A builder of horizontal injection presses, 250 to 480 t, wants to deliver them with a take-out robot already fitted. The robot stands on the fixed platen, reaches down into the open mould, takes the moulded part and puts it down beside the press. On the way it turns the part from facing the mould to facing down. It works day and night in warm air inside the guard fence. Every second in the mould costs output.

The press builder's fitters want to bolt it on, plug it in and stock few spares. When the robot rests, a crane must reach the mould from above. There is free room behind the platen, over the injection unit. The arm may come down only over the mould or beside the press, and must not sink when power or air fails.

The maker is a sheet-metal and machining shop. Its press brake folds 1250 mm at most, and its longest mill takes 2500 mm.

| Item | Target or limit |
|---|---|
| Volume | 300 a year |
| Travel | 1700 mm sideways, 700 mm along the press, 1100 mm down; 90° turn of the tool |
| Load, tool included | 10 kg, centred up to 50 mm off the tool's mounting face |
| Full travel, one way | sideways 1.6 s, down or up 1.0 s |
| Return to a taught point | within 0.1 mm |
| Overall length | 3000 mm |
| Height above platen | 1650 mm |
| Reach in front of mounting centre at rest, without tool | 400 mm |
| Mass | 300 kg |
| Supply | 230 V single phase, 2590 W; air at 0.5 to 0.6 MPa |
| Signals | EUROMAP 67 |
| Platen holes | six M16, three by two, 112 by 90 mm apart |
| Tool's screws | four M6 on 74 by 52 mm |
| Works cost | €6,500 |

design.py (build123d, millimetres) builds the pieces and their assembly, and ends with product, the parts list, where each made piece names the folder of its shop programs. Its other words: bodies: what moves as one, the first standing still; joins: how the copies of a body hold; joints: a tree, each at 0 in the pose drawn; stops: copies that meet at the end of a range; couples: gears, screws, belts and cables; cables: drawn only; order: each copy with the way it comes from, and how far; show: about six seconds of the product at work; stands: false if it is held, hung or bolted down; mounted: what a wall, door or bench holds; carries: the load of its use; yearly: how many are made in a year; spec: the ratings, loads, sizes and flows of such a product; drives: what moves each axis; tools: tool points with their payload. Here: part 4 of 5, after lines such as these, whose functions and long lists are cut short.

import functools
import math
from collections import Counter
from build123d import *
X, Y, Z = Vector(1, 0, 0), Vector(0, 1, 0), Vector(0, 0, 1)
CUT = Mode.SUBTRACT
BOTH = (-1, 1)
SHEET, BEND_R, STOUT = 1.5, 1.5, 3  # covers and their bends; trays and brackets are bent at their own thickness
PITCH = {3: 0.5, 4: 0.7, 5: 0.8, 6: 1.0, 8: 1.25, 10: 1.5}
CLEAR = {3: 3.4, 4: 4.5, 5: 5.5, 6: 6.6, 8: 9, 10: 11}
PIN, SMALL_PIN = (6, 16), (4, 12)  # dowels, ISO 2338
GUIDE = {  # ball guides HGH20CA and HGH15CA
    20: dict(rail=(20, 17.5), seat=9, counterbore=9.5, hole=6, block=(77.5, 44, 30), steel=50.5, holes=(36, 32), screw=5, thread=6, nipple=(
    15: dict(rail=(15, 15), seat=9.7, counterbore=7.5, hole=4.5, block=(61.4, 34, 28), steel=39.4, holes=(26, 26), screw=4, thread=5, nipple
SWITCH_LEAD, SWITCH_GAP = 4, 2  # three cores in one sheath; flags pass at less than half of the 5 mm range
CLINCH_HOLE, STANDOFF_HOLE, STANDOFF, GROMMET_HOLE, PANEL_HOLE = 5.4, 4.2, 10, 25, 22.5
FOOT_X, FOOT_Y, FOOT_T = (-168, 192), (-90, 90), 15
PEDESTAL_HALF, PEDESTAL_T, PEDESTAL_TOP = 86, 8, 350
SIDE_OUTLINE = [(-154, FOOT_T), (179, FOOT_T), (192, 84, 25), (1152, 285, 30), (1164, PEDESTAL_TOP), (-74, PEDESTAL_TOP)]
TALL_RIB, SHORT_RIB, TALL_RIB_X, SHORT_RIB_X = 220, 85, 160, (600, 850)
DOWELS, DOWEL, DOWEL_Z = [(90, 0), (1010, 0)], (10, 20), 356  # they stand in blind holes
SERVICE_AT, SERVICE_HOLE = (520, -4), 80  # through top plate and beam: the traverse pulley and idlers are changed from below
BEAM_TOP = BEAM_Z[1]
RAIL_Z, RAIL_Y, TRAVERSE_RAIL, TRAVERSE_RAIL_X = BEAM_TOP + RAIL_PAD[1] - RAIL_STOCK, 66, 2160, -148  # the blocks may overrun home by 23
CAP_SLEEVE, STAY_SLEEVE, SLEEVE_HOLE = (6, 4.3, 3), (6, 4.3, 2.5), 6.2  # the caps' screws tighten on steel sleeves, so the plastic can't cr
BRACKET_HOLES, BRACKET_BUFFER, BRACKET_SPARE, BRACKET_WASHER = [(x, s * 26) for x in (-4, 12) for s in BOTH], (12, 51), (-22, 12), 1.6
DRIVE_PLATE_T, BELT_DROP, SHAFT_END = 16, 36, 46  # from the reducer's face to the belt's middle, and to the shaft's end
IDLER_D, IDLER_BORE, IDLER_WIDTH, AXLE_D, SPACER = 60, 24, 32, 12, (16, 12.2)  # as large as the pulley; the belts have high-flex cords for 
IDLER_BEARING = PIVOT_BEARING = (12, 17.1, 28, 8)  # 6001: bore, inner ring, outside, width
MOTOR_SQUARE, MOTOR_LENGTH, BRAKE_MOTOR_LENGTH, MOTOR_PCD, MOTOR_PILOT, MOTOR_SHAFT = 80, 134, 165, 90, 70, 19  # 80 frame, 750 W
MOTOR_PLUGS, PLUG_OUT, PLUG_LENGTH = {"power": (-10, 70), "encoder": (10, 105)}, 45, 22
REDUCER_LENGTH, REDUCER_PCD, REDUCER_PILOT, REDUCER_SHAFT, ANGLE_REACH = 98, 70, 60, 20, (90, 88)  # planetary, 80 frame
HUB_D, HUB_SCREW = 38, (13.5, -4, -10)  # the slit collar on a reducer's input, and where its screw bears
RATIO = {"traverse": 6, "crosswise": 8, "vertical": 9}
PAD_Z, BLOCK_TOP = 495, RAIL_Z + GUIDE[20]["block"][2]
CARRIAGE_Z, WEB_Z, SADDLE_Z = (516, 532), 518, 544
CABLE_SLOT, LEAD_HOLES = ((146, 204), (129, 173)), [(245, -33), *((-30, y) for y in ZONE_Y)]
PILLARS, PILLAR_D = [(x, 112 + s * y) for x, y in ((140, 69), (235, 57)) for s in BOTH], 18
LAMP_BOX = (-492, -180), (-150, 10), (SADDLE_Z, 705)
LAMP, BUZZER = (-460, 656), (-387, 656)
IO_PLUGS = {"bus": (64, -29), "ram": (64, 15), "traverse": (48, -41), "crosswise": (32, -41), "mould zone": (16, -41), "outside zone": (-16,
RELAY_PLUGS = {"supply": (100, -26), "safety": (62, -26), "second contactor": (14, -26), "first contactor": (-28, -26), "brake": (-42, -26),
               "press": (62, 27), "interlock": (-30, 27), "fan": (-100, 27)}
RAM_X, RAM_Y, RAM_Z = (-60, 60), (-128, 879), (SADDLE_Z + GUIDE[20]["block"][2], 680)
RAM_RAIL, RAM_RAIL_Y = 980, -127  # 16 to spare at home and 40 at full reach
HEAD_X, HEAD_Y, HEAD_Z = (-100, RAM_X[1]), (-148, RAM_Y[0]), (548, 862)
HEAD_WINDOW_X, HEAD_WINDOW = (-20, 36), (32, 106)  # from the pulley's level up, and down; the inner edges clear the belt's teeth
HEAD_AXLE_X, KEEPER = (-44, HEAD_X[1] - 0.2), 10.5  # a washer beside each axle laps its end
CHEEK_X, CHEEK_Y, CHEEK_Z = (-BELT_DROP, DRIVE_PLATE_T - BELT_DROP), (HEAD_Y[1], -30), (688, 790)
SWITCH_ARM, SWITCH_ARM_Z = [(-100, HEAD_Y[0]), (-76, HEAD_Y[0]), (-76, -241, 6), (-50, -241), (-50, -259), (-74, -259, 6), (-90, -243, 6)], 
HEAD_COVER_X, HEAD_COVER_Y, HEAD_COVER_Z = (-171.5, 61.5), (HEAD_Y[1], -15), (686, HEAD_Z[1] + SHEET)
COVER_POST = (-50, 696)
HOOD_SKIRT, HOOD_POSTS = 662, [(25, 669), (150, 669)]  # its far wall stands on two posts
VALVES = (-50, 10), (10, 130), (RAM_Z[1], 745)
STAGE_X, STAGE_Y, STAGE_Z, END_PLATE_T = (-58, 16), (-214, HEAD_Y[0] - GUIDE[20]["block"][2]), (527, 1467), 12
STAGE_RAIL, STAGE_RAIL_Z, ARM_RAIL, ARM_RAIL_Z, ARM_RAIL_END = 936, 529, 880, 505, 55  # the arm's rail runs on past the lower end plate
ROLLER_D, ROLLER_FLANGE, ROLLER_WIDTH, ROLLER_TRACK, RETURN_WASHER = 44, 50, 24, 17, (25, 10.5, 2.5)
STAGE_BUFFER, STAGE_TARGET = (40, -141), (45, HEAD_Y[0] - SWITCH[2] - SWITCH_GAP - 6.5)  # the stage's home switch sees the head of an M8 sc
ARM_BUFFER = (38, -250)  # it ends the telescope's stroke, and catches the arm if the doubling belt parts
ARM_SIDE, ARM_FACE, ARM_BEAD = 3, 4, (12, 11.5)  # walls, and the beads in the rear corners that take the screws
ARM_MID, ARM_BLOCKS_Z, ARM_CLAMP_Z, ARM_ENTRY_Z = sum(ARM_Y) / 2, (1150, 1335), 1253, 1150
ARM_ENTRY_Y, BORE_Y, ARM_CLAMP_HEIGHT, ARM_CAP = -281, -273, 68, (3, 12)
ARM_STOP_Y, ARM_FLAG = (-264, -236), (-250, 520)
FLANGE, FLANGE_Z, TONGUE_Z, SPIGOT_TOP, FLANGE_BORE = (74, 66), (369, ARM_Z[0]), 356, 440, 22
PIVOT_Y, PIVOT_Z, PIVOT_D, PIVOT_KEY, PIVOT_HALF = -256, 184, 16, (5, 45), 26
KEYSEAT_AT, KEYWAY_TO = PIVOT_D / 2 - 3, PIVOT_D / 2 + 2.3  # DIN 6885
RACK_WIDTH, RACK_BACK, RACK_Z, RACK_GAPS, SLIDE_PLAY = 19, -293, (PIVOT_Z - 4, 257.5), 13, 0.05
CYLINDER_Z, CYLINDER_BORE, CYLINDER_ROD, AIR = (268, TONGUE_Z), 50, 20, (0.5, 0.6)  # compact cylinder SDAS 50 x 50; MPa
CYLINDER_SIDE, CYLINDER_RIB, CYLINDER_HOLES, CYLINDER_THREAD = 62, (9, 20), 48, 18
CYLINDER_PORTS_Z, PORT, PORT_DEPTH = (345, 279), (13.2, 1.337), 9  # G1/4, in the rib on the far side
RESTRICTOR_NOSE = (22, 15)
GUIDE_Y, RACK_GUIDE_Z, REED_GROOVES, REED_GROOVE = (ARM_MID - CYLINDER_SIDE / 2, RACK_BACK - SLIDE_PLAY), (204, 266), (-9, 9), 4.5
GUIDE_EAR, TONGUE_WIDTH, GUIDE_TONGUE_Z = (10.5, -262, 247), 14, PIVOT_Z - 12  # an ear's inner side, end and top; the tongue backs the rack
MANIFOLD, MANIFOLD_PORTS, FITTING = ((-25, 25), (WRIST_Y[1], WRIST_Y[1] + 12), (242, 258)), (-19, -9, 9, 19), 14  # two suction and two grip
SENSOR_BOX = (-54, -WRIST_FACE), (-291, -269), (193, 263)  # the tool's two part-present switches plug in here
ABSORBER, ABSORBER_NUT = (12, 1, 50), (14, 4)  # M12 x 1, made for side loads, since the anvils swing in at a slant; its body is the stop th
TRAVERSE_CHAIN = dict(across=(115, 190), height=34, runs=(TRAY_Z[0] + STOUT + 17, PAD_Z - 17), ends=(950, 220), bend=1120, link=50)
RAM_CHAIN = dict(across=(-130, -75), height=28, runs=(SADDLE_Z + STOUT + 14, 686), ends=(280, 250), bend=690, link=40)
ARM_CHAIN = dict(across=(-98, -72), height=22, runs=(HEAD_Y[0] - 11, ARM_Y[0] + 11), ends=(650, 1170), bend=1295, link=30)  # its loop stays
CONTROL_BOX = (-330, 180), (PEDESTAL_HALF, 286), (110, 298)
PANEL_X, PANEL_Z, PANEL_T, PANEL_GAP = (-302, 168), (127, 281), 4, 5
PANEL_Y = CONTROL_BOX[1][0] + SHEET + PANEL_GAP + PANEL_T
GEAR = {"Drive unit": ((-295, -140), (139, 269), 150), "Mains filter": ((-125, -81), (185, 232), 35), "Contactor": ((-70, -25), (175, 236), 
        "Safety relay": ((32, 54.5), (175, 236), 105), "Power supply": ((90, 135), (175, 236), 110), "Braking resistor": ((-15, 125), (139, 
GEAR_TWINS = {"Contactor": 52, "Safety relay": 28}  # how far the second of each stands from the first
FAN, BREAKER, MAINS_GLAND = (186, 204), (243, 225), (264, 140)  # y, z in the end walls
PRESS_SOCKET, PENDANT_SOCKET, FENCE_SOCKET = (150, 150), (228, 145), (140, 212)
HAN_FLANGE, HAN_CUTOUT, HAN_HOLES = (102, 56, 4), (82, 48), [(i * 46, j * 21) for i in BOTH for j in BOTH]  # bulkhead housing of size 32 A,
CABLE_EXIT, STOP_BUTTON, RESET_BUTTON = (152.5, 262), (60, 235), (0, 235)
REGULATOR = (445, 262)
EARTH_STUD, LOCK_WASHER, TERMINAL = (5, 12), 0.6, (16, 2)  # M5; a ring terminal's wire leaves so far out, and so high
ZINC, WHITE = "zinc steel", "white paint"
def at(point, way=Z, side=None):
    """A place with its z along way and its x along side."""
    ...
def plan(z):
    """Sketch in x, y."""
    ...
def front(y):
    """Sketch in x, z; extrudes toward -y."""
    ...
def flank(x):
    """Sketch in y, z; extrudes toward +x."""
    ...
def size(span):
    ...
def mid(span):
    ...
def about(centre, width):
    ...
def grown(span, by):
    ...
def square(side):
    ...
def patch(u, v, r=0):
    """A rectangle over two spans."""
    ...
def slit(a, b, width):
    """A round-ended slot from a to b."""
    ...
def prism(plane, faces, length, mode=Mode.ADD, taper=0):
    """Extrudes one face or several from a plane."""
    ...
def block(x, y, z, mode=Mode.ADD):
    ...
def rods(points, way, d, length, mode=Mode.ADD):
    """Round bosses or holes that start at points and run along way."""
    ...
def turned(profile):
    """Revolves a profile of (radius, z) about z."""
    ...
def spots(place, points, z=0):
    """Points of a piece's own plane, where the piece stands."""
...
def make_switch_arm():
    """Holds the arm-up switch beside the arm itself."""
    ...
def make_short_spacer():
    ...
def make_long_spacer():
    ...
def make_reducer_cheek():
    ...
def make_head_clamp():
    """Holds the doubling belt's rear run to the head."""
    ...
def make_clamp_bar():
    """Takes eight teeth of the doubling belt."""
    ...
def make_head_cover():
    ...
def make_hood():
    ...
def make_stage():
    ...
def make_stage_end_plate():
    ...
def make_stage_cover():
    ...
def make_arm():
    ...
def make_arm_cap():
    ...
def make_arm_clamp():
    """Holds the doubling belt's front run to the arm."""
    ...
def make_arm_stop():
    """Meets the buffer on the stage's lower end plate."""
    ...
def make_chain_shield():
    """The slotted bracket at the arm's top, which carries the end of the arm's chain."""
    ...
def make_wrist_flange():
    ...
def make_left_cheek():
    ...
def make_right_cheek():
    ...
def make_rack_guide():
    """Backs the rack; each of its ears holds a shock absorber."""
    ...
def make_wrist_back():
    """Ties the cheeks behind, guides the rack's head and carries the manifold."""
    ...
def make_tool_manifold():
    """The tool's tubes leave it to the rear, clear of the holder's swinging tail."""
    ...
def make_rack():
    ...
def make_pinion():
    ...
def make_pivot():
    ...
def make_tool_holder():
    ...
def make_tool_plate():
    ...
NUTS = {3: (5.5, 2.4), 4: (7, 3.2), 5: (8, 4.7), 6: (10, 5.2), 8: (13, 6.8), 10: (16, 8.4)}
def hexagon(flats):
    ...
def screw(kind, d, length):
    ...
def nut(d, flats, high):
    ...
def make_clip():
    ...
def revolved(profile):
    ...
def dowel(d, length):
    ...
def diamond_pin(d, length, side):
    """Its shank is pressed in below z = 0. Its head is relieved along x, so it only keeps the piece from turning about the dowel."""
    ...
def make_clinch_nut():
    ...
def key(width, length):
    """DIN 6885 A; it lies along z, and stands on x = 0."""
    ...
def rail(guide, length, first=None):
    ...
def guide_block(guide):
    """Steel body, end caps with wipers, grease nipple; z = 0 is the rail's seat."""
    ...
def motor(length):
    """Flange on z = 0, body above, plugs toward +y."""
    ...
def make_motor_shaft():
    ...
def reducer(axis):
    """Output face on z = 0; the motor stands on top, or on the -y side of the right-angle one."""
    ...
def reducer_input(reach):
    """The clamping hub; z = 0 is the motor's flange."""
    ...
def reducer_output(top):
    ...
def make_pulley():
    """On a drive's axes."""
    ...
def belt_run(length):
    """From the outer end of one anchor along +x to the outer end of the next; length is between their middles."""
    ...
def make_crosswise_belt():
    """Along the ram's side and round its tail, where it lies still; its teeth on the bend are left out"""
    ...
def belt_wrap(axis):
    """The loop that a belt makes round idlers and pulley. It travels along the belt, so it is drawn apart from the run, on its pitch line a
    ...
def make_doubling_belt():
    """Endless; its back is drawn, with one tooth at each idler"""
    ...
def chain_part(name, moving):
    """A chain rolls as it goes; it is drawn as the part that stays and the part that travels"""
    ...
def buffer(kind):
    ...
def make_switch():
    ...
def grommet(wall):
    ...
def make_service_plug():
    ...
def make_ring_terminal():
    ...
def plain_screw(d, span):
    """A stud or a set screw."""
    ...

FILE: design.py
def make_oval_grommet():
    x, ends = CONTROL_BOX[0][1], [(CABLE_EXIT[0] + k, CABLE_EXIT[1]) for k in (-32, 32)]
    with BuildPart() as grommet:
        for start, width, long in ((x, 24, 2), (x - SHEET, 20, SHEET), (x - SHEET - 2, 22, 2)):
            prism(flank(start), slit(*ends, width), long)
        prism(flank(x - 5), slit(*ends, 10), 10, CUT)
    return grommet.part


def make_gland():
    with BuildPart() as gland:
        turned([(0, -8), (8, -8), (8, 0), (7.6, 0), (7.6, 5.5), (10.6, 5.5), (10.6, 19), (7.6, 25), (0, 25)])
        prism(plan(0), hexagon(19), 3.5)
        rods([(0, 0, -8)], Z, 8.2, 33, CUT)
    return gland.part


def panel_part(head):
    """For a 22.5 mm panel hole: the sheet's face is z = 0."""
    return revolved([(0, -45), (10, -45), (10, -14), (11, -14), (11, 0), *head])


def wall_part(name, body, nose):
    """A unit behind an end wall, screwed to it from outside."""
    with BuildPart() as unit:
        prism(plan(0), patch(about(0, body[0]), about(0, body[1]), 4), -body[2])
        for face, height in nose:
            prism(plan(0), face, height)
        rods([(*p, 0) for p in WALL_HOLES[name]], -Z, 4, 10, CUT)
    return unit.part


def make_press_socket():
    """Housing and its two inserts; z = 0 is the wall's outer face."""
    wide, high, thick = HAN_FLANGE
    with BuildPart() as socket:
        prism(plan(0), patch(about(0, wide), about(0, high), 4), thick)
        prism(plan(0), patch(about(0, HAN_CUTOUT[0] + 2), about(0, high), 6), 26)
        prism(plan(26), patch(about(0, 76), about(0, 48), 3), -14, CUT)
        for s in BOTH:
            block(about(0, 66), about(s * 12, 22), (-14, 24))
        rods([(*p, 0) for p in HAN_HOLES], Z, CLEAR[4], thick, CUT)
    return socket.part


def make_fan():
    frame = wall_part("Fan", (80, 80, 25), [])
    with BuildPart() as fan:
        add(frame)
        rods([(0, 0, 0)], -Z, 76, 25, CUT)
        with BuildSketch(plan(-22)):
            Circle(16)
            with PolarLocations(26, 7):
                Rectangle(26, 2)
        extrude(amount=18)
    return fan.part


def gear_unit(name):
    """Switchgear with two feet, on the mounting plate."""
    x, z, depth = GEAR[name]
    with BuildPart() as unit:
        prism(front(PANEL_Y), patch(x, z, 2), -depth)
        prism(front(PANEL_Y), patch(x, grown(z, 10), 2), -2)
        rods([(u, PANEL_Y, v) for u, v in gear_holes(name)], Y, CLEAR[4], 2, CUT)
        if name == "Drive unit":  # its heat sink faces the fan
            prism(front(PANEL_Y + 4), [patch((x[0], x[0] + 35), (v, v + 7)) for v in range(z[0] + 6, z[1] - 8, 10)], -depth, CUT)
    return unit.part


def make_regulator():
    (x, z), y = REGULATOR, PEDESTAL_HALF
    with BuildPart() as unit:
        block(about(x, 80), (y, y + 2), about(z + 15, 30))
        block(about(x, 50), (y + 2, y + 52), about(z, 44))
        rods([(x, y + 27, z - 22)], -Z, 40, 55)
        rods([(x, y + 27, z + 22)], Z, 30, 16)
        rods([(x, y + 52, z)], Y, 40, 14)
        rods([(x - 25, y + 27, z)], -X, 13, 22)
        REGULATOR_SCREWS.clear()
    return unit.part


def make_valve_island():
    x, y, z = VALVES
    with BuildPart() as island:
        block(x, y, z)
        block(x, grown(y, 12), (z[0], z[0] + 3))
        prism(plan(z[1]), [patch((x[0] + 18, x[1]), about(y[0] + k * size(y) / 7, 1.5)) for k in range(1, 7)], -22, CUT)
        VALVE_SCREWS.clear()
    return island.part


def hexagon_spacer(d, flats, long):
    """Male at the foot, female at the top."""
    with BuildPart() as post:
        prism(plan(0), hexagon(flats), long)
        rods([(0, 0, 0)], -Z, d, 8)
        rods([(0, 0, long)], -Z, d, 10, CUT)
    return post.part


def make_cylinder():
    x, y, (rib, rib_width) = about(0, CYLINDER_SIDE), about(ARM_MID, CYLINDER_SIDE), CYLINDER_RIB
    with BuildPart() as body:
        prism(plan(CYLINDER_Z[0]), patch(x, y, 4), size(CYLINDER_Z))
        block((x[0] - rib, x[0]), about(ARM_MID, rib_width), CYLINDER_Z)
        prism(plan(CYLINDER_Z[0]), [patch(about(u, REED_GROOVE), about(y[0], 2 * REED_GROOVE)) for u in REED_GROOVES], size(CYLINDER_Z), CUT)  # for the reed switches
        rods([(0, ARM_MID, CYLINDER_Z[0])], Z, CYLINDER_ROD + 0.1, 76, CUT)
        rods([p.position for p in RESTRICTORS], X, PORT[0], PORT_DEPTH, CUT)
        rods([(p.X, p.Y, CYLINDER_Z[1]) for p in CYLINDER_SCREWS.seats], -Z, 8, CYLINDER_THREAD, CUT)
    return body.part


def make_piston_rod():
    """The shock absorbers stop it 1.5 short of each end of its stroke."""
    r = CYLINDER_ROD / 2
    return revolved([(5, 0), (r, 0), (r, 84), (0, 84), (0, 15), (5, 15)])


def make_shock_absorber():
    """Its nose is at z = 0, and its rod is drawn pressed home"""
    d, _, long = ABSORBER
    with BuildPart() as absorber:
        turned([(0, 0), (d / 2 - 0.5, 0), (d / 2, 0.5), (d / 2, long - 0.5), (d / 2 - 0.5, long), (0, long)])
        block(about(0, d), about(0, 1.5), (long - 2, long), CUT)
    return absorber.part


def make_sensor_box():
    x, y, z = SENSOR_BOX
    with BuildPart() as box:
        prism(flank(x[0]), patch(y, z, 4), size(x))
        rods([(x[0], mid(y), level) for level in about(mid(z), 18)], X, 8.2, 9, CUT)
        SENSOR_BOX_SCREWS.clear()
    return box.part


def make_restrictor():
    """An elbow on a hollow screw; its tube leaves along x."""
    with BuildPart() as elbow:
        turned([(0, -7.5), (PORT[0] / 2, -7.5), (PORT[0] / 2, 0), (9, 0), (9, 23), (4, 23), (4, 36), (0, 36)])
        prism(plan(23), hexagon(17), 5)
        rods([(0, 0, RESTRICTOR_NOSE[1])], X, 9.3, RESTRICTOR_NOSE[0])
    return elbow.part


def make_fitting():
    return revolved([(1.25, -3.5), (2.5, -3.5), (2.5, 0), (4, 0), (4, FITTING), (2, FITTING), (2, 2), (1.25, 2)])


# ======================================================================== cables and air lines

def cable(d, finish, *route):
    """A cable through corners (x, y, z) or (x, y, z, radius); a body's name says what carries the corners after it."""
    corners, body = [], None
    for item in route:
        if isinstance(item, str):
            body = item
        else:
            corners.append((body, Vector(*item[:3]), sum(item[3:]) or 3.15 * d))
    ways = [(b[1] - a[1]).normalized() for a, b in zip(corners, corners[1:])]
    through = []
    for (body, p, r), a, b in zip(corners, ways[:1] + ways, ways + ways[-1:]):
        half = math.acos(min(a.dot(b), 1)) / 2
        lead, middle = r * math.tan(half), (a + b).normalized()
        if half > 0.2:
            stops = [(p - a * lead, a), (p + (b - a).normalized() * r * (1 / math.cos(half) - 1), middle), (p + b * lead, b)]
        else:
            stops = [(p, middle)]
        for point, way in stops:
            if not through or (point - Vector(through[-1][1])).length > 0.5:
                through.append([body, [round(v, 2) for v in point], [round(v, 3) for v in way]])
    return {"d": d, "finish": finish, "through": through}


LEAD, SIGNAL, HOSE, EARTH = "black rubber", "dark grey plastic", "#3a78c8 plastic", "#6aa82a plastic"
LOW, HIGH = TRAVERSE_CHAIN["runs"]
RAM_LOW, RAM_HIGH = RAM_CHAIN["runs"]


def along_traverse(y):
    r = (HIGH - LOW) / 2
    return "frame", (TRAVERSE_CHAIN["bend"] - 10, y, LOW), "carriage", (TRAVERSE_CHAIN["bend"] + r, y, LOW, r), (TRAVERSE_CHAIN["bend"] + r, y, HIGH, r)


def from_drive_unit(y):
    return "frame", (GEAR["Drive unit"][0][1], y, CABLE_EXIT[1]), (280, y, CABLE_EXIT[1]), (350, y, LOW), *along_traverse(y)


def along_ram(x):
    r = (RAM_HIGH - RAM_LOW) / 2
    return (x, RAM_CHAIN["ends"][0], RAM_LOW), "ram", (x, RAM_CHAIN["bend"] + r, RAM_LOW, r), (x, RAM_CHAIN["bend"] + r, RAM_HIGH, r)


def motor_plug(axis, kind, end=-1):
    x, z = MOTOR_PLUGS[kind]
    return tuple(spots(MOTORS[axis], [(x, PLUG_OUT)], z + end * PLUG_LENGTH / 2)[0])


def io_plug(name, out=12):
    return tuple(spots(IO_BOARD_AT, [IO_PLUGS[name]], out)[0])


def relay_plug(name, z=132):
    return (*tuple(spots(RELAY_BOARD_AT, [RELAY_PLUGS[name]])[0])[:2], z)


def motor_cables(kind, d, lanes, ram_lane):
    (x1, y1, z1), (x2, y2, z2), (x3, y3, z3) = motor_plug("traverse", kind), motor_plug("crosswise", kind), motor_plug("vertical", kind, 1)
    return [cable(d, LEAD, *from_drive_unit(lanes[0]), (x1, lanes[0], HIGH), (x1, lanes[0], 552), (x1, y1, 552), (x1, y1, z1)),
            cable(d, LEAD, *from_drive_unit(lanes[1]), (x2, lanes[1], HIGH), (x2, y2, 590), (x2, y2, z2)),
            cable(d, LEAD, *from_drive_unit(lanes[2]), (ram_lane, lanes[2], HIGH), (ram_lane, lanes[2], RAM_LOW), *along_ram(ram_lane),
                  (ram_lane, 215, RAM_HIGH), (x3, 215, z3), (x3, y3, z3))]


def switch_lead(plug, k, *route):
    """The four share a grommet."""
    lane, (dy, dz) = -17 + 4.5 * k, square(4.5)[k]
    _, y, z = GROMMETS[2].position
    return cable(SWITCH_LEAD, SIGNAL, "carriage", *route, (-70, lane, 552), (-135, lane, 552), (-160, y + dy, z + dz), (-220, y + dy, z + dz), io_plug(plug, 40), io_plug(plug))


def panel_wire(plug, spot, side):
    """One of the two wires from the lamp or the buzzer to its plug."""
    route = (spot[0], LAMP_BOX[1][0] - SHEET + 45, spot[1]), (spot[0], -80, spot[1]), io_plug(plug, 40), io_plug(plug)
    return cable(2, "#c0281e plastic" if side < 0 else "black plastic", "carriage", *((x + 1.25 * side, y, z + 1.25 * side) for x, y, z in route))


def wrist_end(k, x, turn):
    """From the slot in the wrist flange: four tubes to the manifold, two to the restrictors, and a cable each to the reed switches and the sensor box."""
    if k < 4:
        end = FITTINGS[k].position + Z * FITTING
        return (x, end.Y, turn), (x, end.Y, 325), (end.X, end.Y, 290), tuple(end)
    if k < 6:
        end, y = spots(RESTRICTORS[k - 4], [(RESTRICTOR_NOSE[0], 0)], RESTRICTOR_NOSE[1])[0], -222 + 5 * (k - 4)
        return (x, y, turn), (end.X, y, end.Z), tuple(end)
    if k == 6:
        return (x, -226, turn), (x, -226, 335), (24, -226, 322), (24, ARM_MID + CYLINDER_SIDE / 2, 322)
    end = mid(SENSOR_BOX[0]), SENSOR_BOX[1][1], SENSOR_BOX[2][1] - 15
    return (x, -212, turn), (end[0], -212, end[2]), end


def wrist_line(k):
    """From the valves round the head, over the arm's chain and down the hollow arm: six tubes and two cables."""
    lane, out = k % 4, 2.4 if k < 4 else -2.4
    x, (rear, fore) = mid(ARM_CHAIN["across"]) + 4.5 * (lane - 1.5), ARM_CHAIN["runs"]
    r, drop, entry, last, turn = (rear - fore) / 2 + out, -120 - 4.6 * k, ARM_ENTRY_Z + 4.5 * (lane - 1.5), 4.5 * (lane - 1.5), mid((TONGUE_Z, FLANGE_Z[0])) - out
    top, start, low = ARM_CHAIN["bend"] + r, VALVES[1][0] + 10 + 8 * k, ARM_CHAIN["ends"][0] - 18 - 4.6 * k
    return cable(4, SIGNAL if k > 5 else HOSE, "ram", (-42, start, VALVES[2][1]), (-42, start, 812), (drop, start, 812), (drop, rear + out, 812), (drop, rear + out, low),
                 (x, rear + out, low), (x, rear + out, top, r), (x, fore - out, top, r), "arm", (x, fore - out, entry), (-35, ARM_ENTRY_Y - out, entry),
                 (4.3 * lane - 4, ARM_ENTRY_Y - out, entry), (4.3 * lane - 4, ARM_ENTRY_Y - out, 1100), (last, BORE_Y - out, 1000), (last, BORE_Y - out, turn), *wrist_end(k, last, turn))


def earth_wires():
    """The mains cable's earth core goes to the floor's stud first; door and mounting plate each have a wire from there, and the pedestal has one from the plate."""
    floor, door, plate, pedestal = (tuple(spots(place, [(TERMINAL[0], 0)], TERMINAL[1])[0]) for place in TERMINALS)
    lane, level = CABLE_EXIT[0] + 29.5, CABLE_EXIT[1]
    return [cable(3, EARTH, "frame", *route) for route in (
        [(146, 253, 180), (130, 218, 170), (floor[0], 218, floor[2]), floor],
        [floor, (126, 244, 175), (85, 262, 175), (85, *door[1:]), door],
        [floor, (142, 200, 114), (142, 112, 114), (146, 108, 160), plate],
        [plate, (150, lane, 215), (150, lane, level), (pedestal[0], lane, level), (pedestal[0], lane, 240), (*pedestal[:2], 240), pedestal])]


def box_wires():
    """Inside the control box. The mains links have 2.5 mm2 cores."""
    filter_y, contactor_y, relay_y, supply_y = (PANEL_Y + GEAR[name][2] for name in ("Mains filter", "Contactor", "Safety relay", "Power supply"))
    (first, second), (stop_relay, guard_relay) = ([mid(GEAR[name][0]) + shift for shift in gear_shifts(name)] for name in GEAR_TWINS)
    filter_x, drive_x, wall_x, button_y = mid(GEAR["Mains filter"][0]), GEAR["Drive unit"][0][1], CONTROL_BOX[0][1] - SHEET, CONTROL_BOX[1][1] + SHEET - 45
    press_x, pendant_x, fence_x = CONTROL_BOX[0][1] - 14, wall_x - 25, wall_x - 20

    def to_board(plug, level, y):
        """From a unit's front at y, and down."""
        return (relay_plug(plug)[0], y, level), relay_plug(plug, level), relay_plug(plug)

    mains = [[(205, *MAINS_GLAND), (146, *MAINS_GLAND), (146, 255, BREAKER[1] - 40)],
             [(wall_x - 60, 232, 257), (filter_x, 232, 257), (filter_x, 232, 205), (filter_x, filter_y, 205)],
             [(GEAR["Mains filter"][0][1], 115, 215), (GEAR["Contactor"][0][0], 115, 215)],
             [(first, contactor_y, 224), (first, 208, 224), (second, 208, 224), (second, contactor_y, 224)],
             [(second, contactor_y, 194), (second, 224, 194), (drive_x, 224, 194)],
             [(filter_x, 124, GEAR["Mains filter"][1][0]), (filter_x, 124, 158), (80, 124, 158), (105, 124, GEAR["Power supply"][1][0])]]
    low_voltage = [to_board("supply", 182, supply_y), to_board("first contactor", 182, contactor_y), to_board("second contactor", 182, contactor_y),
                   [(drive_x, *relay_plug("brake", 175)[1:]), relay_plug("brake", 175), relay_plug("brake")],
                   [(GEAR["Drive unit"][0][0] - 16, FAN[0] + 40, 200), (GEAR["Drive unit"][0][0] - 16, *relay_plug("fan", 200)[1:]), relay_plug("fan", 200), relay_plug("fan")],
                   [(GEAR["Braking resistor"][0][0], 108, 146), (drive_x, 108, 146)]]
    safety = [[(STOP_BUTTON[0], button_y, STOP_BUTTON[1]), (STOP_BUTTON[0], 226, STOP_BUTTON[1]), (stop_relay, 218, 228), (stop_relay, relay_y, 228)],
              [(RESET_BUTTON[0], button_y, RESET_BUTTON[1]), (RESET_BUTTON[0], 226, RESET_BUTTON[1]), (stop_relay - 4, 222, 212), (stop_relay - 4, relay_y, 212)],
              [(first, contactor_y, 208), (first, 196, 208), (second - 10, 196, 208), (second - 10, contactor_y, 208)],
              [(second + 12, contactor_y, 204), (second + 12, 216, 204), (stop_relay + 4, 216, 204), (stop_relay + 4, relay_y, 204)],
              [(stop_relay, relay_y, 194), (stop_relay, 216, 194), (guard_relay, 216, 194), (guard_relay, relay_y, 194)],
              [(guard_relay - 9, relay_y, 182), *to_board("safety", 182, relay_y)[1:]],
              [(STOP_BUTTON[0] + 10, 252, STOP_BUTTON[1]), (105, 252, STOP_BUTTON[1]), (105, 240, 162), (pendant_x, 234, 160)],
              [(160, PENDANT_SOCKET[0] - 14, 150), (160, 196, 150), (press_x, PRESS_SOCKET[0] + 28, 150)],
              [(press_x, 135, 166), (152, 135, 166), (150, 135, 200), (fence_x, 135, 206)],
              [(fence_x, 150, 216), (141, 150, 216), (141, 216, 220), (guard_relay, 216, 220), (guard_relay, relay_y, 220)],
              [(press_x, 165, 166), (140, 165, 166), (138, 212, 168), (stop_relay, 212, 168), (stop_relay, 195, GEAR["Safety relay"][1][0])]]
    signals = [[(drive_x, *relay_plug("controller", 162)[1:]), relay_plug("controller", 162), relay_plug("controller")],
               [(drive_x, 240, 172), (relay_plug("interlock")[0] - 30, 240, 172), relay_plug("interlock", 172), relay_plug("interlock")],
               [relay_plug("press"), relay_plug("press", 160), (115, PRESS_SOCKET[0], 142), (press_x, PRESS_SOCKET[0], 142)],
               [(drive_x, 238, 152), (pendant_x, *PENDANT_SOCKET)]]
    return [cable(d, finish, "frame", *route) for d, finish, routes in ((8, LEAD, mains), (4, LEAD, low_voltage), (4, SIGNAL, safety), (6, SIGNAL, signals)) for route in routes]

def harness():
    return [
        *motor_cables("power", 8, (139, 156, 123), -121), *motor_cables("encoder", 6, (147, 164, 131), -111),
        cable(7, SIGNAL, *from_drive_unit(173), (-215, 173, HIGH), (-215, 173, 600), (-215, -60, 600), io_plug("bus", 60), io_plug("bus")),
        cable(8, SIGNAL, "carriage", io_plug("ram"), io_plug("ram", 70), (-260, -70, 600), (-260, 60, 600), (-160, 70, RAM_LOW), (-97, 100, RAM_LOW), *along_ram(-97),
              (-97, 222, RAM_HIGH), (-35, 190, 720), (-35, VALVES[1][1], 720)),
        cable(8, HOSE, "frame", (REGULATOR[0] + 25, 113, REGULATOR[1]), (500, 113, REGULATOR[1]), (500, 182, REGULATOR[1]), (500, 182, LOW), *along_traverse(182),
              (-85, 182, HIGH), (-85, 182, RAM_LOW), *along_ram(-85), (-85, 225, RAM_HIGH), (-10, 185, 715), (-10, VALVES[1][1], 715)),
        *map(wrist_line, range(8)),
        switch_lead("traverse", 0, (286, -33, SWITCH_SHELF_Z - 9), (*LEAD_HOLES[0], SWITCH_SHELF_Z - 9), (*LEAD_HOLES[0], 552), (245, -62, 552), (100, -62, 552), (100, -17, 552)),
        switch_lead("crosswise", 1, (70, -84, 553), (70, -12.5, 552)),
        *(switch_lead(plug, k, (-77, y, PAD_Z - 9), (x, y, PAD_Z - 9), (x, y, 552)) for k, plug, (x, y) in zip((2, 3), ("mould zone", "outside zone"), LEAD_HOLES[1:])),
        cable(SWITCH_LEAD, SIGNAL, "ram", (45, -157, 592), (48, -158, 708), (48, -38, 708), (0, -32, 708), (0, VALVES[1][0], 708)),
        cable(SWITCH_LEAD, SIGNAL, "ram", (-41, ARM_FLAG[0], SWITCH_ARM_Z[1]), (-41, ARM_FLAG[0], 582), (-80, -245, 582), (-106, -170, 582), (-106, -110, 582), (-75, -100, 692),
              (-45, -20, 692), (-45, VALVES[1][0], 692)),
        *(panel_wire(name, spot, side) for name, spot in (("lamp", LAMP), ("buzzer", BUZZER)) for side in BOTH),
        *earth_wires(), *box_wires()]


# ======================================================================== assembly

def each(part, places):
    return [part.moved(place) for place in places]


def fitted(kind, d, length):
    return each(screw(kind, d, length), [at(p, s.way) for s in Screws.sets if (s.kind, s.d, s.length) == (kind, d, length) for p in s.seats])


HERE = Location()
RIBS = [at((x + PEDESTAL_T, 0, PEDESTAL_TOP), -X, -Z) for x in (TALL_RIB_X, *SHORT_RIB_X)]
BACK_WALL = at(Vector(SIDE_OUTLINE[0][0] + 16, 0, FOOT_T + 2), BACK_SLOPE.cross(Y), BACK_SLOPE)
GLAND = at((CONTROL_BOX[0][1], *MAINS_GLAND), X)
SHORT_POST, LONG_POST = (4, 7, HEAD_X[1] - CHEEK_X[1]), (6, 10, RAM_X[0] - HEAD_COVER_X[0] - SHEET)  # thread, across flats, length
HEAD_AXLES = [at((HEAD_AXLE_X[0], p.position.Y, p.position.Z), X) for p in IDLERS[4:6]]

if __name__ == "__main__":
    assembly = Compound(children=[
        HERE * make_foot_plate(),  # Foot plate-1
        HERE * make_front_side_plate(),  # Front side plate-1
        HERE * make_rear_side_plate(),  # Rear side plate-1
        HERE * make_top_plate(),  # Top plate-1
        BACK_WALL * make_back_wall(),  # Back wall-1
        RIBS[0] * make_tall_rib(),  # Tall rib-1
        *each(make_short_rib(), RIBS[1:]),  # Short rib
        *each(dowel(*DOWEL), [Pos(*p, DOWEL_Z) for p in DOWELS]),  # Dowel
        HERE * make_beam(),  # Beam-1
        *each(make_rail_pad(), RAIL_PADS),  # Rail pad
        *each(rail(20, TRAVERSE_RAIL), TRAVERSE_RAILS),  # Traverse rail
        *each(make_end_cap(), CAPS),  # End cap
        *each(sleeve(*CAP_SLEEVE), map(Pos, CAP_SCREWS.seats)),  # Cap sleeve
        *each(sleeve(*STAY_SLEEVE), map(Pos, STAY_SCREWS.below(STAY_SLEEVE[2]))),  # Stay sleeve
        Pos(*SERVICE_AT, BEAM_TOP) * make_service_plug(),  # Service plug-1
        *each(make_end_bracket(), BRACKETS),  # End bracket
        *each(sleeve(12, 6.4, BRACKET_WASHER), map(Pos, BRACKET_SCREWS.below(BRACKET_WASHER))),  # Bracket washer
        *each(make_belt_anchor(), ANCHORS),  # Belt anchor
        *each(make_belt_strap(), STRAPS),  # Belt strap
        *each(make_tongue_anchor(), TONGUE_ANCHORS),  # Tongue anchor
        *each(make_short_strap(), SHORT_STRAPS),  # Short strap
        *each(make_flag(), BEAM_FLAGS + [ARM_FLAG_AT]),  # Flag
        *each(make_zone_cam(), ZONE_CAMS),  # Zone cam
        TONGUE_ANCHORS[1] * Rot(0, 0, 180) * belt_run(round(size(TRAVERSE_ANCHORS_X))),  # Traverse belt-1
        HERE * make_traverse_tray(),  # Traverse tray-1
        HERE * make_outer_tray(),  # Outer tray-1
        HERE * chain_part("Traverse", False),  # Traverse chain-1
        HERE * make_regulator(),  # Filter regulator-1

        HERE * make_control_box(),  # Control box-1
        HERE * make_control_box_floor(),  # Control box floor-1
        HERE * make_control_box_roof(),  # Control box roof-1
        HERE * make_control_door(),  # Control door-1
        HERE * make_mounting_plate(),  # Mounting plate-1
        *each(sleeve(12, CLEAR[6], PANEL_GAP), [at(p, -Y) for p in PANEL_SCREWS.below(PANEL_T)]),  # Panel spacer
        HERE * gear_unit("Drive unit"),  # Drive unit-1
        HERE * gear_unit("Mains filter"),  # Mains filter-1
        *each(gear_unit("Contactor"), [Pos(x, 0, 0) for x in gear_shifts("Contactor")]),  # Contactor
        *each(gear_unit("Safety relay"), [Pos(x, 0, 0) for x in gear_shifts("Safety relay")]),  # Safety relay
        HERE * gear_unit("Power supply"),  # Power supply-1
        HERE * gear_unit("Braking resistor"),  # Braking resistor-1
        WALL_PARTS["Fan"] * make_fan(),  # Fan-1
        WALL_PARTS["Breaker"] * wall_part("Breaker", (36, 80, 60), [(patch(about(0, 36), about(0, 45)), 6), (patch(about(0, 30), (2, 10)), 14)]),  # Breaker-1
        PRESS_SOCKET_AT * make_press_socket(),  # Press socket-1
        *each(nut(4, *NUTS[4]), [PRESS_SOCKET_AT * Pos(*p, -SHEET - NUTS[4][1]) for p in HAN_HOLES]),  # Socket nut
        WALL_PARTS["Fence socket"] * wall_part("Fence socket", (38, 22, 20), [(patch(about(0, 16), about(0, 16), 8), 14)]),  # Fence socket-1
        WALL_PARTS["Pendant socket"] * wall_part("Pendant socket", (28, 48, 25), [(patch(about(0, 24), about(0, 24), 12), 14)]),  # Pendant socket-1
        RELAY_BOARD_AT * make_relay_board(),  # Relay board-1
        HERE * make_oval_grommet(),  # Oval grommet-1
        GLAND * make_gland(),  # Mains gland-1
        GLAND * Pos(0, 0, -SHEET - 4) * nut(16, 22, 4),  # Gland nut-1
        PANEL_PARTS[0] * panel_part([(15, 0), (15, 8), (9, 8), (9, 16), (20, 16), (20, 28, 6), (0, 28)]),  # Stop button-1
        PANEL_PARTS[1] * panel_part([(15, 0), (15, 10, 2), (11, 10), (11, 9), (0, 9)]),  # Reset button-1
        PANEL_PARTS[2] * panel_part([(15, 0), (15, 20, 6), (0, 20)]),  # Lamp-1
        PANEL_PARTS[3] * panel_part([(14, 0), (14, 3, 1), (5, 3), (5, 1), (0, 1)]),  # Buzzer-1
        *each(nut(22, 27, 5), [place * Pos(0, 0, -SHEET - 5) for place in PANEL_PARTS]),  # Panel nut
        *each(sleeve(STANDOFF_HOLE, 3, STANDOFF), STANDOFFS),  # Standoff
        *each(make_clinch_nut(), sum(CHAIN_NUTS.values(), DOOR_NUTS + LAMP_BOX_NUTS)),  # Clinch nut
        *each(plain_screw(EARTH_STUD[0], (0, EARTH_STUD[1])), EARTH_STUDS),  # Earth stud
        *each(sleeve(10, 5.3, LOCK_WASHER), EARTHS),  # Lock washer
        *each(make_ring_terminal(), TERMINALS),  # Ring terminal
        *each(nut(5, *NUTS[5]), [place * Pos(0, 0, 1) for place in TERMINALS[:3]]),  # Earth nut

        HERE * make_carriage(),  # Carriage-1
        *each(guide_block(20), CARRIAGE_BLOCKS),  # Traverse block
        *each(guide_block(20), SADDLE_BLOCKS),  # Ram block
        PLACE["traverse"] * reducer("traverse"),  # Traverse reducer-1
        HUBS["traverse"] * reducer_input(46.9),  # Traverse reducer input-1
        PLACE["traverse"] * reducer_output(51),  # Traverse reducer output-1
        PLACE["crosswise"] * reducer("crosswise"),  # Crosswise reducer-1
        HUBS["crosswise"] * reducer_input(46.9),  # Crosswise reducer input-1
        PLACE["crosswise"] * reducer_output(51),  # Crosswise reducer output-1
        *each(motor(MOTOR_LENGTH), list(MOTORS.values())[:2]),  # Servo motor
        *each(make_motor_shaft(), list(MOTORS.values())[:2]),  # Servo shaft
        *each(make_pulley(), PLACE.values()),  # Drive pulley
        *each(key(6, 20), [place * Pos(REDUCER_SHAFT / 2 - 3.5, 0, -32) for place in PLACE.values()]),  # Pulley key
        *each(sleeve(25, 6.4, 3), [place * Pos(0, 0, -SHAFT_END - 3.5) for place in PLACE.values()]),  # Pulley washer
        *each(make_idler(), IDLERS[:6]),  # Idler
        *each(make_return_roller(), RETURNS),  # Return roller
        *each(sleeve(IDLER_BEARING[1], IDLER_BEARING[0], IDLER_BEARING[3]), IDLER_BEARINGS),  # Idler bearing inner
        *each(sleeve(IDLER_BEARING[2], IDLER_BEARING[1] + 0.1, IDLER_BEARING[3]), IDLER_BEARINGS),  # Idler bearing outer
        *each(make_inner_spacer(), IDLER_SPACERS[:6]),  # Inner spacer
        *each(make_roller_spacer(), IDLER_SPACERS[6:]),  # Roller spacer
        *each(make_idler_axle(), AXLES[:4]),  # Idler axle
        *each(make_return_axle(), AXLES[4:]),  # Return axle
        *each(make_clip(), [place * Pos(0, 0, -collar[0][1] - width - 1.27) for place, (_, width, collar) in zip(AXLES, AXLE_SIZES)]),  # Axle clip
        *each(sleeve(20, 10.5, 2), AXLE_WASHERS[:4]),  # Axle washer
        *each(sleeve(*RETURN_WASHER), AXLE_WASHERS[4:]),  # Return washer
        *each(nut(10, *NUTS[10]), [place * Pos(0, 0, t) for place, t in zip(AXLE_WASHERS, [2] * 4 + [RETURN_WASHER[2]] * 2)]),  # Axle nut
        PLACE["traverse"] * belt_wrap("traverse"),  # Traverse belt wrap-1
        PLACE["crosswise"] * belt_wrap("crosswise"),  # Crosswise belt wrap-1
        *each(make_pillar(), [Pos(*p, CARRIAGE_Z[1]) for p in PILLARS]),  # Pillar
        HERE * make_drive_plate(),  # Drive plate-1
        HERE * make_carriage_cover(),  # Carriage cover-1
        HERE * make_switch_bracket(),  # Switch bracket-1
        *each(make_switch(), SWITCHES),  # Proximity switch
        *each(nut(3, *NUTS[3]), [Pos(p.X, p.Y, SWITCH_SHELF_Z + SHEET) for p in SWITCH_SCREWS[0].seats]),  # Switch nut
        LONG_BUFFERS[0] * buffer("long"),  # End buffer-1
        LONG_BUFFERS[1] * buffer("long"),  # Ram buffer-1
        HOME_BUFFER * buffer("home"),  # Home buffer-1
        *each(buffer("short"), SHORT_BUFFERS),  # Short buffer
        HERE * chain_part("Traverse", True),  # Traverse chain loop-1
        HERE * make_shelf(),  # Shelf-1
        HERE * make_ram_tray(),  # Ram tray-1
        HERE * chain_part("Ram", False),  # Ram chain-1
        HERE * make_lamp_box(),  # Lamp box-1
        HERE * make_lamp_box_floor(),  # Lamp box floor-1
        HERE * make_lamp_box_roof(),  # Lamp box roof-1
        HERE * make_lamp_box_lid(),  # Lamp box lid-1
        IO_BOARD_AT * make_io_board(),  # IO board-1
        *each(grommet(SHEET), GROMMETS),  # Grommet

        HERE * make_ram(),  # Ram-1
        *each(rail(20, RAM_RAIL), RAM_RAILS),  # Ram rail
        HERE * make_ram_tail(),  # Ram tail-1
        HERE * make_ram_stop(),  # Ram stop-1
        HERE * make_tension_lug(),  # Tension lug-1
        *each(make_ram_flag(), RAM_FLAGS),  # Ram flag
        *each(nut(8, 13, 4), DRAW_NUTS),  # Lock nut
        HERE * make_crosswise_belt(),  # Crosswise belt-1
        HERE * make_chain_shelf(),  # Chain shelf-1
        HERE * chain_part("Ram", True),  # Ram chain loop-1
        HERE * make_head_plate(),  # Head plate-1
        *each(dowel(*PIN), [place * Pos(0, 0, -PIN[1] / 2) for place in HEAD_PINS[::2]]),  # Head dowel
        *each(diamond_pin(*PIN, -1), HEAD_PINS[1::2]),  # Diamond pin
        HERE * make_switch_arm(),  # Switch arm-1
        *each(guide_block(20), HEAD_BLOCKS),  # Stage block
        *each(make_head_axle(), HEAD_AXLES),  # Head axle
        *each(sleeve(12, 4.3, 1), [at(p, X) for p in KEEPER_SCREWS.below(1)]),  # Keeper washer
        *each(make_short_spacer(), [place * Pos(0, 0, HEAD_WINDOW_X[0] - HEAD_AXLE_X[0] + 0.05) for place in HEAD_AXLES]),  # Short spacer
        *each(make_long_spacer(), [place * Pos(0, 0, IDLER_WIDTH / 2 - HEAD_AXLE_X[0] + 0.05) for place in HEAD_AXLES]),  # Long spacer
        HERE * make_reducer_cheek(),  # Reducer cheek-1
        PLACE["vertical"] * reducer("vertical"),  # Vertical reducer-1
        HUBS["vertical"] * reducer_input(ANGLE_REACH[1] - 12.6),  # Vertical reducer input-1
        PLACE["vertical"] * reducer_output(100),  # Vertical reducer output-1
        MOTORS["vertical"] * motor(BRAKE_MOTOR_LENGTH),  # Brake motor-1
        MOTORS["vertical"] * make_motor_shaft(),  # Brake motor shaft-1
        PLACE["vertical"] * belt_wrap("vertical"),  # Vertical belt wrap-1
        HERE * make_head_clamp(),  # Head clamp-1
        *each(make_clamp_bar(), CLAMP_BARS),  # Clamp bar
        HERE * make_valve_island(),  # Valve island-1
        HERE * make_head_cover(),  # Head cover-1
        at((CHEEK_X[1], *COVER_POST), X) * hexagon_spacer(*SHORT_POST),  # Cover post-1
        *each(hexagon_spacer(*LONG_POST), [at((RAM_X[0], *p), -X) for p in HOOD_POSTS]),  # Hood post
        HERE * make_hood(),  # Hood-1
        HERE * chain_part("Arm", False),  # Arm chain-1

        HERE * make_stage(),  # Stage-1
        STAGE_RAIL_AT * rail(20, STAGE_RAIL),  # Stage rail-1
        ARM_RAIL_AT * rail(15, ARM_RAIL, ARM_RAIL_END),  # Arm rail-1
        *each(make_stage_end_plate(), END_PLATES),  # Stage end plate
        ANCHORS[2] * Rot(0, 0, 180) * belt_run(round(size(STAGE_ANCHORS_Z))),  # Vertical belt-1
        HERE * make_doubling_belt(),  # Doubling belt-1
        at((*STAGE_BUFFER, STAGE_Z[1]), -Z) * buffer("top"),  # Top buffer-1
        Pos(*ARM_BUFFER, STAGE_Z[0]) * buffer("long"),  # Arm buffer-1
        Pos(*STAGE_TARGET, STAGE_Z[0]) * nut(8, *NUTS[8]),  # Target nut-1
        HERE * make_stage_cover(),  # Stage cover-1

        HERE * make_arm(),  # Arm-1
        *each(guide_block(15), ARM_BLOCKS),  # Arm block
        HERE * make_arm_clamp(),  # Arm clamp-1
        HERE * make_arm_stop(),  # Arm stop-1
        HERE * make_chain_shield(),  # Chain shield-1
        HERE * chain_part("Arm", True),  # Arm chain end-1
        ARM_GROMMET * grommet(ARM_SIDE),  # Arm grommet-1
        HERE * make_arm_cap(),  # Arm cap-1
        HERE * make_wrist_flange(),  # Wrist flange-1
        HERE * make_left_cheek(),  # Left cheek-1
        HERE * make_right_cheek(),  # Right cheek-1
        HERE * make_cylinder(),  # Flip cylinder-1
        Pos(0, ARM_MID, RACK_Z[1]) * make_piston_rod(),  # Piston rod-1
        *each(make_restrictor(), RESTRICTORS),  # Restrictor
        HERE * make_rack_guide(),  # Rack guide-1
        *each(make_shock_absorber(), ABSORBERS),  # Shock absorber
        *each(nut(ABSORBER[0], *ABSORBER_NUT), ABSORBER_NUTS),  # Absorber nut
        HERE * make_wrist_back(),  # Wrist back-1
        *each(dowel(*SMALL_PIN), [place * Pos(0, 0, -SMALL_PIN[1] / 2) for place in CHEEK_PINS_AT + TOOL_PINS_AT[:1]]),  # Wrist dowel
        TOOL_PINS_AT[1] * diamond_pin(*SMALL_PIN, 1),  # Small diamond pin-1
        HERE * make_sensor_box(),  # Sensor box-1
        HERE * make_tool_manifold(),  # Tool manifold-1
        *each(make_fitting(), FITTINGS),  # Fitting
        HERE * make_rack(),  # Rack-1
        PIVOT * make_pinion(),  # Pinion-1
        PIVOT * make_pivot(),  # Pivot-1
        PIVOT * Pos(KEYSEAT_AT, 0, 0) * key(*PIVOT_KEY),  # Pivot key-1
        *each(sleeve(PIVOT_BEARING[1], PIVOT_BEARING[0], PIVOT_BEARING[3]), PIVOT_BEARINGS),  # Pivot bearing inner
        *each(sleeve(PIVOT_BEARING[2], PIVOT_BEARING[1] + 0.1, PIVOT_BEARING[3]), PIVOT_BEARINGS),  # Pivot bearing outer
        HERE * make_tool_holder(),  # Tool holder-1
        SET_SCREW * plain_screw(5, (-12, 0)),  # Set screw-1
        HERE * make_tool_plate(),  # Tool plate-1

        *fitted("button", 3, 6),  # Button screw M3x6
        *fitted("button", 4, 6),  # Button screw M4x6
        *fitted("button", 4, 8),  # Button screw M4x8
        *fitted("button", 4, 10),  # Button screw M4x10
        *fitted("button", 4, 12),  # Button screw M4x12
        *fitted("button", 4, 16),  # Button screw M4x16
        *fitted("button", 5, 10),  # Button screw M5x10
        *fitted("button", 5, 12),  # Button screw M5x12
        *fitted("button", 6, 10),  # Button screw M6x10
        *fitted("button", 6, 16),  # Button screw M6x16
        *fitted("button", 8, 30),  # Button screw M8x30
        *fitted("button", 10, 16),  # Button screw M10x16
        *fitted("cap", 3, 20),  # Cap screw M3x20
        *fitted("cap", 4, 12),  # Cap screw M4x12
        *fitted("cap", 4, 16),  # Cap screw M4x16
        *fitted("cap", 4, 20),  # Cap screw M4x20
        *fitted("cap", 4, 25),  # Cap screw M4x25
        *fitted("cap", 4, 45),  # Cap screw M4x45
        *fitted("cap", 4, 55),  # Cap screw M4x55
        *fitted("cap", 5, 16),  # Cap screw M5x16
        *fitted("cap", 5, 20),  # Cap screw M5x20
        *fitted("cap", 5, 25),  # Cap screw M5x25
        *fitted("cap", 5, 30),  # Cap screw M5x30
        *fitted("cap", 5, 35),  # Cap screw M5x35
        *fitted("cap", 5, 50),  # Cap screw M5x50
        *fitted("cap", 5, 100),  # Cap screw M5x100
        *fitted("cap", 6, 20),  # Cap screw M6x20
        *fitted("cap", 6, 25),  # Cap screw M6x25
        *fitted("cap", 6, 35),  # Cap screw M6x35
        *fitted("cap", 6, 60),  # Cap screw M6x60
        *fitted("cap", 8, 25),  # Cap screw M8x25
        *fitted("cap", 8, 30),  # Cap screw M8x30
        *fitted("cap", 8, 40),  # Cap screw M8x40
        *fitted("cap", 8, 45),  # Cap screw M8x45
        *fitted("cap", 8, 55),  # Cap screw M8x55
        *fitted("cap", 8, 110),  # Cap screw M8x110
        *fitted("hex", 6, 12),  # Hexagon bolt M6x12

        *fitted("sunk", 4, 8),  # Countersunk screw M4x8
        *fitted("sunk", 4, 10),  # Countersunk screw M4x10
        *fitted("sunk", 4, 16),  # Countersunk screw M4x16
        *fitted("sunk", 5, 16),  # Countersunk screw M5x16
        *fitted("sunk", 6, 20),  # Countersunk screw M6x20
    ])


# ======================================================================== product

def named(piece, *numbers):
    return [f"{piece}-{k}" for k in numbers or (1,)]


def ones(*pieces):
    return [f"{piece}-1" for piece in pieces]


def made(material, finish, *names, **more):
    return {name: {"folder": name.lower().replace(" ", "_"), "material": material, "finish": finish, **more} for name in names}


def unit(bought, finish, material, parts, **more):
    """The parts of one bought unit: {name: grams}, or {name: (grams, threads)}."""
    parts = {name: v if isinstance(v, tuple) else (v, None) for name, v in parts.items()}
    return {name: {"bought": bought, "finish": finish, "material": material, **({"grams": grams} if grams else {}), **({"threads": cut} if cut else {}), **more}
            for name, (grams, cut) in parts.items()}


def thread(d, starts, way, length, male=False, pitch=None):
    return [{"male": male, "d": d, "pitch": pitch or PITCH[d], "from": list(Vector(p)), "to": list(Vector(p) + way * length)} for p in starts]


def guide(sizes, rail_name, block_name, length):
    high = GUIDE[sizes]["block"][2]
    bought = f"linear ball guide HGH{sizes}CA, rail {length} long"
    return {**unit(bought, "#b09a7c steel", "bearing steel 100Cr6", {rail_name: round(length * (2.21 if sizes == 20 else 1.45))}),
            **unit(bought, "blackened steel", "bearing steel 100Cr6", {block_name: (300 if sizes == 20 else 180, thread(GUIDE[sizes]["screw"], [(*p, high) for p in block_holes(sizes)], -Z, GUIDE[sizes]["thread"]))})}


def reducer_unit(axis):
    angled, name = axis == "vertical", f"{axis.capitalize()} reducer"
    inlet = INLETS[axis]
    holes = thread(5, [inlet.from_local_coords(p) for p in square(MOTOR_PCD / math.sqrt(2))], -inlet.z_dir, 15) + thread(6, square(REDUCER_PCD / math.sqrt(2)), Z, 14)
    return unit(f"{'right-angle ' * angled}planetary reducer, 80 frame, {RATIO[axis]}:1, 50 N m, heavy-duty output on taper rollers for 3000 N radial", "steel", "steel",
                {name: (3300 if angled else 1800, holes), f"{name} input": (200, thread(4, [(HUB_SCREW[0], 0.5, HUB_SCREW[2])], Y, 10)), f"{name} output": (400, thread(6, [(0, 0, -SHAFT_END)], Z, 18))})


def chain_unit(sizes, parts):
    return unit(f"cable chain {sizes}, with end links and tie combs", "black plastic", "PA6-GF30", parts)


def post_unit(name, d, flats, long):
    return unit(f"hexagon spacer M{d} x {long:g}, {flats} across flats, male and female", ZINC, "steel", {name: (0, thread(d, [(0, 0, 0)], -Z, 8, male=True) + thread(d, [(0, 0, long)], -Z, 10))})


def wall_unit(name, bought, finish, material, grams):
    return unit(bought, finish, material, {name: (grams, thread(4, WALL_HOLES[name], -Z, 10))})


def axle_thread(grip, *_):
    return thread(10, [(0, 0, grip - 0.5)], Z, 13.5, male=True)


ALUMINIUM, PROFILE, ALU_SHEET, MILD = "aluminium 6061-T6", "aluminium 6063-T6", "aluminium 5052-H32", "mild steel S235"
STUD, PANEL_THREAD = thread(6, [(0, 0, 0)], -Z, 10, male=True), thread(22, [(0, 0, 0)], -Z, 14, male=True, pitch=1.5)
WELDED = ("Foot plate", "Front side plate", "Rear side plate", "Top plate", "Back wall", "Tall rib", "Short rib")
PIECES = {
    **made(MILD, WHITE, *WELDED, "Beam", "Rail pad"),
    **made("ABS", "white plastic", "End cap"),
    **made("steel DC01", WHITE, "Control box", "Control box floor", "Control box roof", "Control door"),
    **made(MILD, WHITE, "Traverse tray", "Outer tray", "Ram tray"),
    **made(MILD, ZINC, "Switch bracket", "Chain shelf", "Mounting plate"),
    **made(MILD, "blackened steel", "Belt strap", "Short strap", "Clamp bar"),
    **made(MILD, "#c8741e paint", "Flag", "Ram flag", "Zone cam"),
    **made(ALU_SHEET, WHITE, "Carriage cover", "Lamp box", "Lamp box floor", "Lamp box roof", "Lamp box lid", "Head cover", "Hood", "Stage cover", "Chain shield"),
    **made("aluminium A356", "aluminium", "Carriage"),
    **made(PROFILE, WHITE, "Ram", "Arm"),
    **made(PROFILE, "aluminium", "Stage"),
    **made(ALUMINIUM, "aluminium", "End bracket", "Idler", "Pillar", "Drive plate", "Shelf", "Ram tail", "Ram stop", "Tension lug", "Head plate", "Short spacer", "Long spacer",
           "Inner spacer", "Reducer cheek", "Head clamp", "Stage end plate", "Arm clamp", "Wrist flange", "Wrist back", "Tool manifold", "Belt anchor",
           "Tongue anchor", "Return roller", "Roller spacer", "Switch arm", "Arm stop"),
    **made(ALUMINIUM, "aluminium", "Rack guide", threads=[cut for place, length in zip(ABSORBER_NUTS, (GUIDE_EAR[2] - RACK_GUIDE_Z[0], GUIDE_EAR[1] - GUIDE_Y[0]))
                                                          for cut in thread(ABSORBER[0], [place.position], -way_of(place), length, pitch=ABSORBER[1])]),
    **made(ALUMINIUM, "#c4beb6 aluminium", "Left cheek", "Right cheek"),
    **made(ALUMINIUM, "#444446 aluminium", "Tool holder", "Tool plate", "Arm cap"),
    **made("alloy steel 42CrMo4", "blackened steel", "Idler axle", threads=axle_thread(*AXLE_SIZES[0])),
    **made("alloy steel 42CrMo4", "blackened steel", "Return axle", threads=axle_thread(*AXLE_SIZES[-1])),
    **made("steel C45", "blackened steel", "Rack", "Pinion", "Pivot", "Head axle"),
    **made("FR4", "green plastic", "Relay board", "IO board"),

    **guide(20, "Traverse rail", "Traverse block", TRAVERSE_RAIL), **guide(20, "Ram rail", "Ram block", RAM_RAIL),
    **guide(20, "Stage rail", "Stage block", STAGE_RAIL), **guide(15, "Arm rail", "Arm block", ARM_RAIL),
    **unit("AC servo motor 750 W 220 V 4.2 A 3000 rpm, 80 frame, 17-bit multi-turn absolute encoder", "black paint", "steel", {"Servo motor": 2600, "Servo shaft": 200}),
    **unit("AC servo motor 750 W 220 V 4.2 A 3000 rpm, 80 frame, 17-bit multi-turn absolute encoder, 24 V holding brake 4 N m", "black paint", "steel", {"Brake motor": 3250, "Brake motor shaft": 200}),
    **reducer_unit("traverse"), **reducer_unit("crosswise"), **reducer_unit("vertical"),
    **unit("timing pulley HTD 8M, 24 teeth, flanged, bore 20 with keyway", "blackened steel", "steel", {"Drive pulley": 0}),
    **unit("parallel key DIN 6885 A 6 x 6 x 20", "steel", "steel", {"Pulley key": 0}),
    **unit("parallel key DIN 6885 A 5 x 5 x 45", "steel", "steel", {"Pivot key": 0}),
    **unit("shaft end washer 6.4 x 25 x 3", ZINC, "steel", {"Pulley washer": 0}),
    **unit("open toothed belt HTD 8M x 30, high-flex steel cord, 2528 long", "black rubber", "TPU", {"Traverse belt": 440, "Traverse belt wrap": 40}),
    **unit("open toothed belt HTD 8M x 30, high-flex steel cord, 1320 long", "black rubber", "TPU", {"Crosswise belt": 180, "Crosswise belt wrap": 50}),
    **unit("open toothed belt HTD 8M x 30, high-flex steel cord, 1152 long", "black rubber", "TPU", {"Vertical belt": 160, "Vertical belt wrap": 50}),
    **unit("endless toothed belt HTD 5M x 15, steel cord, 1735 long", "black rubber", "TPU", {"Doubling belt": 110}),
    **chain_unit("28 x 69, R 77", {"Traverse chain": 220, "Traverse chain loop": 1350}),
    **chain_unit("22 x 49, R 63", {"Ram chain": 320, "Ram chain loop": 460}),
    **chain_unit("16 x 20, R 65", {"Arm chain": 260, "Arm chain end": 60}),
    **unit("rubber buffer 28 x 35 with M6 stud", "black rubber", "rubber", {"End buffer": (35, STUD)}),
    **unit("urethane buffer 28 x 35 with M6 stud", "#b4641e rubber", "TPU", {"Ram buffer": (35, STUD)}),
    **unit("urethane buffer 28 x 35 with M6 stud, 90 Shore A", "#b4641e rubber", "TPU", {"Arm buffer": (35, STUD)}),
    **unit("urethane buffer 24 x 52 with M6 stud", "#b4641e rubber", "TPU", {"Top buffer": (36, STUD)}),
    **unit("urethane buffer 30 x 32 with M6 stud", "#b4641e rubber", "TPU", {"Home buffer": (36, STUD)}),
    **unit("urethane buffer 24 x 16 with M6 stud", "#b4641e rubber", "TPU", {"Short buffer": (15, STUD)}),
    **unit("inductive proximity switch 18 x 18 x 36, top sensing, 5 mm, NPN, 24 V", "#a8a020 plastic", "PBT-GF30", {"Proximity switch": 45}),
    **unit("compact air cylinder SDAS, bore 50, stroke 50, with two reed switches", "aluminium", "aluminium", {
        "Flip cylinder": (600, thread(PORT[0], [p.position for p in RESTRICTORS], X, PORT_DEPTH, pitch=PORT[1]) + thread(8, [(p.X, p.Y, CYLINDER_Z[1]) for p in CYLINDER_SCREWS.seats], -Z, CYLINDER_THREAD)),
        "Piston rod": (220, thread(10, [(0, 0, 0)], Z, 15))}),
    **unit("elbow flow restrictor G1/4, meter-out, for 4 mm tube", "dark grey plastic", "brass", {"Restrictor": (32, thread(PORT[0], [(0, 0, 0)], -Z, 7.5, male=True, pitch=PORT[1]))}),
    **unit("hydraulic shock absorber M12 x 1, stroke 6, 9 J, side-load type with a guided plunger for 15 degrees, with its own end stop", "blackened steel", "steel",
           {"Shock absorber": (32, thread(ABSORBER[0], [(0, 0, 0)], Z, ABSORBER[2], male=True, pitch=ABSORBER[1]))}),
    **unit("lock nut M12 x 1, 14 across flats, 4 thick", ZINC, "steel", {"Absorber nut": (0, thread(ABSORBER[0], [(0, 0, 0)], Z, ABSORBER_NUT[1], pitch=ABSORBER[1]))}),
    **unit("sensor box with two M8 sockets, 24 V", "black plastic", "PBT-GF30", {"Sensor box": 45}),
    **unit("push-in fitting M5 for 4 mm tube", "chrome", "brass", {"Fitting": (0, thread(5, [(0, 0, 0)], -Z, 3.5, male=True))}),
    **unit("valve island 24 V: five 5/2 valves of 0.5 W, two vacuum ejectors with switches, inlet non-return valve, pressure switch, 25-pin plug", "dark grey plastic", "aluminium", {"Valve island": 1050}),
    **unit("filter regulator G1/4 with gauge and bracket, 0.6 MPa", "dark grey plastic", "aluminium", {"Filter regulator": 380}),
    **unit("robot controller with three servo drives, 230 V, 3 x 4.6 A, 14 A peak, safe torque off, dynamic brakes that close without power, encoder battery", "dark grey paint", "aluminium", {"Drive unit": 3400}),
    **unit("mains filter 250 V 16 A", ZINC, "steel", {"Mains filter": 220}),
    **unit("contactor 18 A with mirror contact, coil 24 V 3 W", "grey plastic", "PA6-GF30 V0", {"Contactor": 480}),
    **unit("safety relay 24 V 2 W, two channels, cross-fault detection, monitored reset, three 6 A contacts, category 4", "#e6c619 plastic", "PA6-GF30 V0", {"Safety relay": 190}),
    **unit("power supply 230 V to 24 V 5 A", "aluminium", "aluminium", {"Power supply": 420}),
    **unit("braking resistor 50 ohm 100 W", "aluminium", "aluminium", {"Braking resistor": 130}),
    **wall_unit("Fan", "fan 80 x 25, 24 V 2 W", "black plastic", "PBT-GF30", 85),
    **wall_unit("Breaker", "circuit breaker, two poles, C16 230 V", "white plastic", "PA6-GF30 V0", 220),
    **unit("socket for the press, EUROMAP 67: 50 poles in a bulkhead housing of size 32 A", "grey paint", "aluminium", {"Press socket": 220}),
    **wall_unit("Fence socket", "socket for the fence door's switch, 4 poles", "black plastic", "PA6-GF30", 25),
    **wall_unit("Pendant socket", "socket for the pendant, 19 poles", "black plastic", "PA6-GF30", 40),
    **unit("emergency stop button 22 mm, four break contacts, 24 V 3 A", "#c0281e plastic", "PC", {"Stop button": (80, PANEL_THREAD)}),
    **unit("push button 22 mm, one make contact, 24 V 3 A", "#2858b4 plastic", "PC", {"Reset button": (35, PANEL_THREAD)}),
    **unit("signal lamp 22 mm, 24 V 0.5 W", "#ff8a14 plastic", "PC", {"Lamp": (25, PANEL_THREAD)}),
    **unit("buzzer 22 mm, 24 V 0.5 W", "white plastic", "PC", {"Buzzer": (25, PANEL_THREAD)}),
    **unit("panel nut M22 x 1.5", "black plastic", "PA6", {"Panel nut": (0, thread(22, [(0, 0, 0)], Z, 5, pitch=1.5))}),
    **unit("cable gland M16 x 1.5 for 8 mm cable", "black plastic", "PA6", {"Mains gland": (0, thread(16, [(0, 0, 0)], -Z, 8, male=True, pitch=1.5))}),
    **unit("gland nut M16 x 1.5", "black plastic", "PA6", {"Gland nut": (0, thread(16, [(0, 0, 0)], Z, 4, pitch=1.5))}),
    **unit("grommet for a 25 mm hole in 1.5 mm sheet", "black rubber", "rubber", {"Grommet": 0}),
    **unit("grommet for a 25 mm hole in a 3 mm wall", "black rubber", "rubber", {"Arm grommet": 0}),
    **unit("oval grommet 84 x 20", "black rubber", "rubber", {"Oval grommet": 0}),
    **unit("blanking plug for an 80 mm hole in an 8 mm wall", "white plastic", "LDPE", {"Service plug": 0}),
    **unit("ring terminal M5 for 2.5 mm2 earth wire", ZINC, "copper", {"Ring terminal": 0}),
    **unit("serrated lock washer DIN 6798 A 5.3", ZINC, "spring steel", {"Lock washer": 0}),
    **unit("large washer ISO 7093, 4.3 x 12 x 1", ZINC, "steel", {"Keeper washer": 0}),
    **unit("hardened washer 10.5 x 25 x 2.5", ZINC, "steel", {"Return washer": 0}),
    **unit("spacer 6.6 x 12 x 5", ZINC, "steel", {"Panel spacer": 0}),
    **unit("spacer sleeve 4.3 x 6 x 3", ZINC, "steel", {"Cap sleeve": 0}),
    **unit("spacer sleeve 4.3 x 6 x 2.5", ZINC, "steel", {"Stay sleeve": 0}),
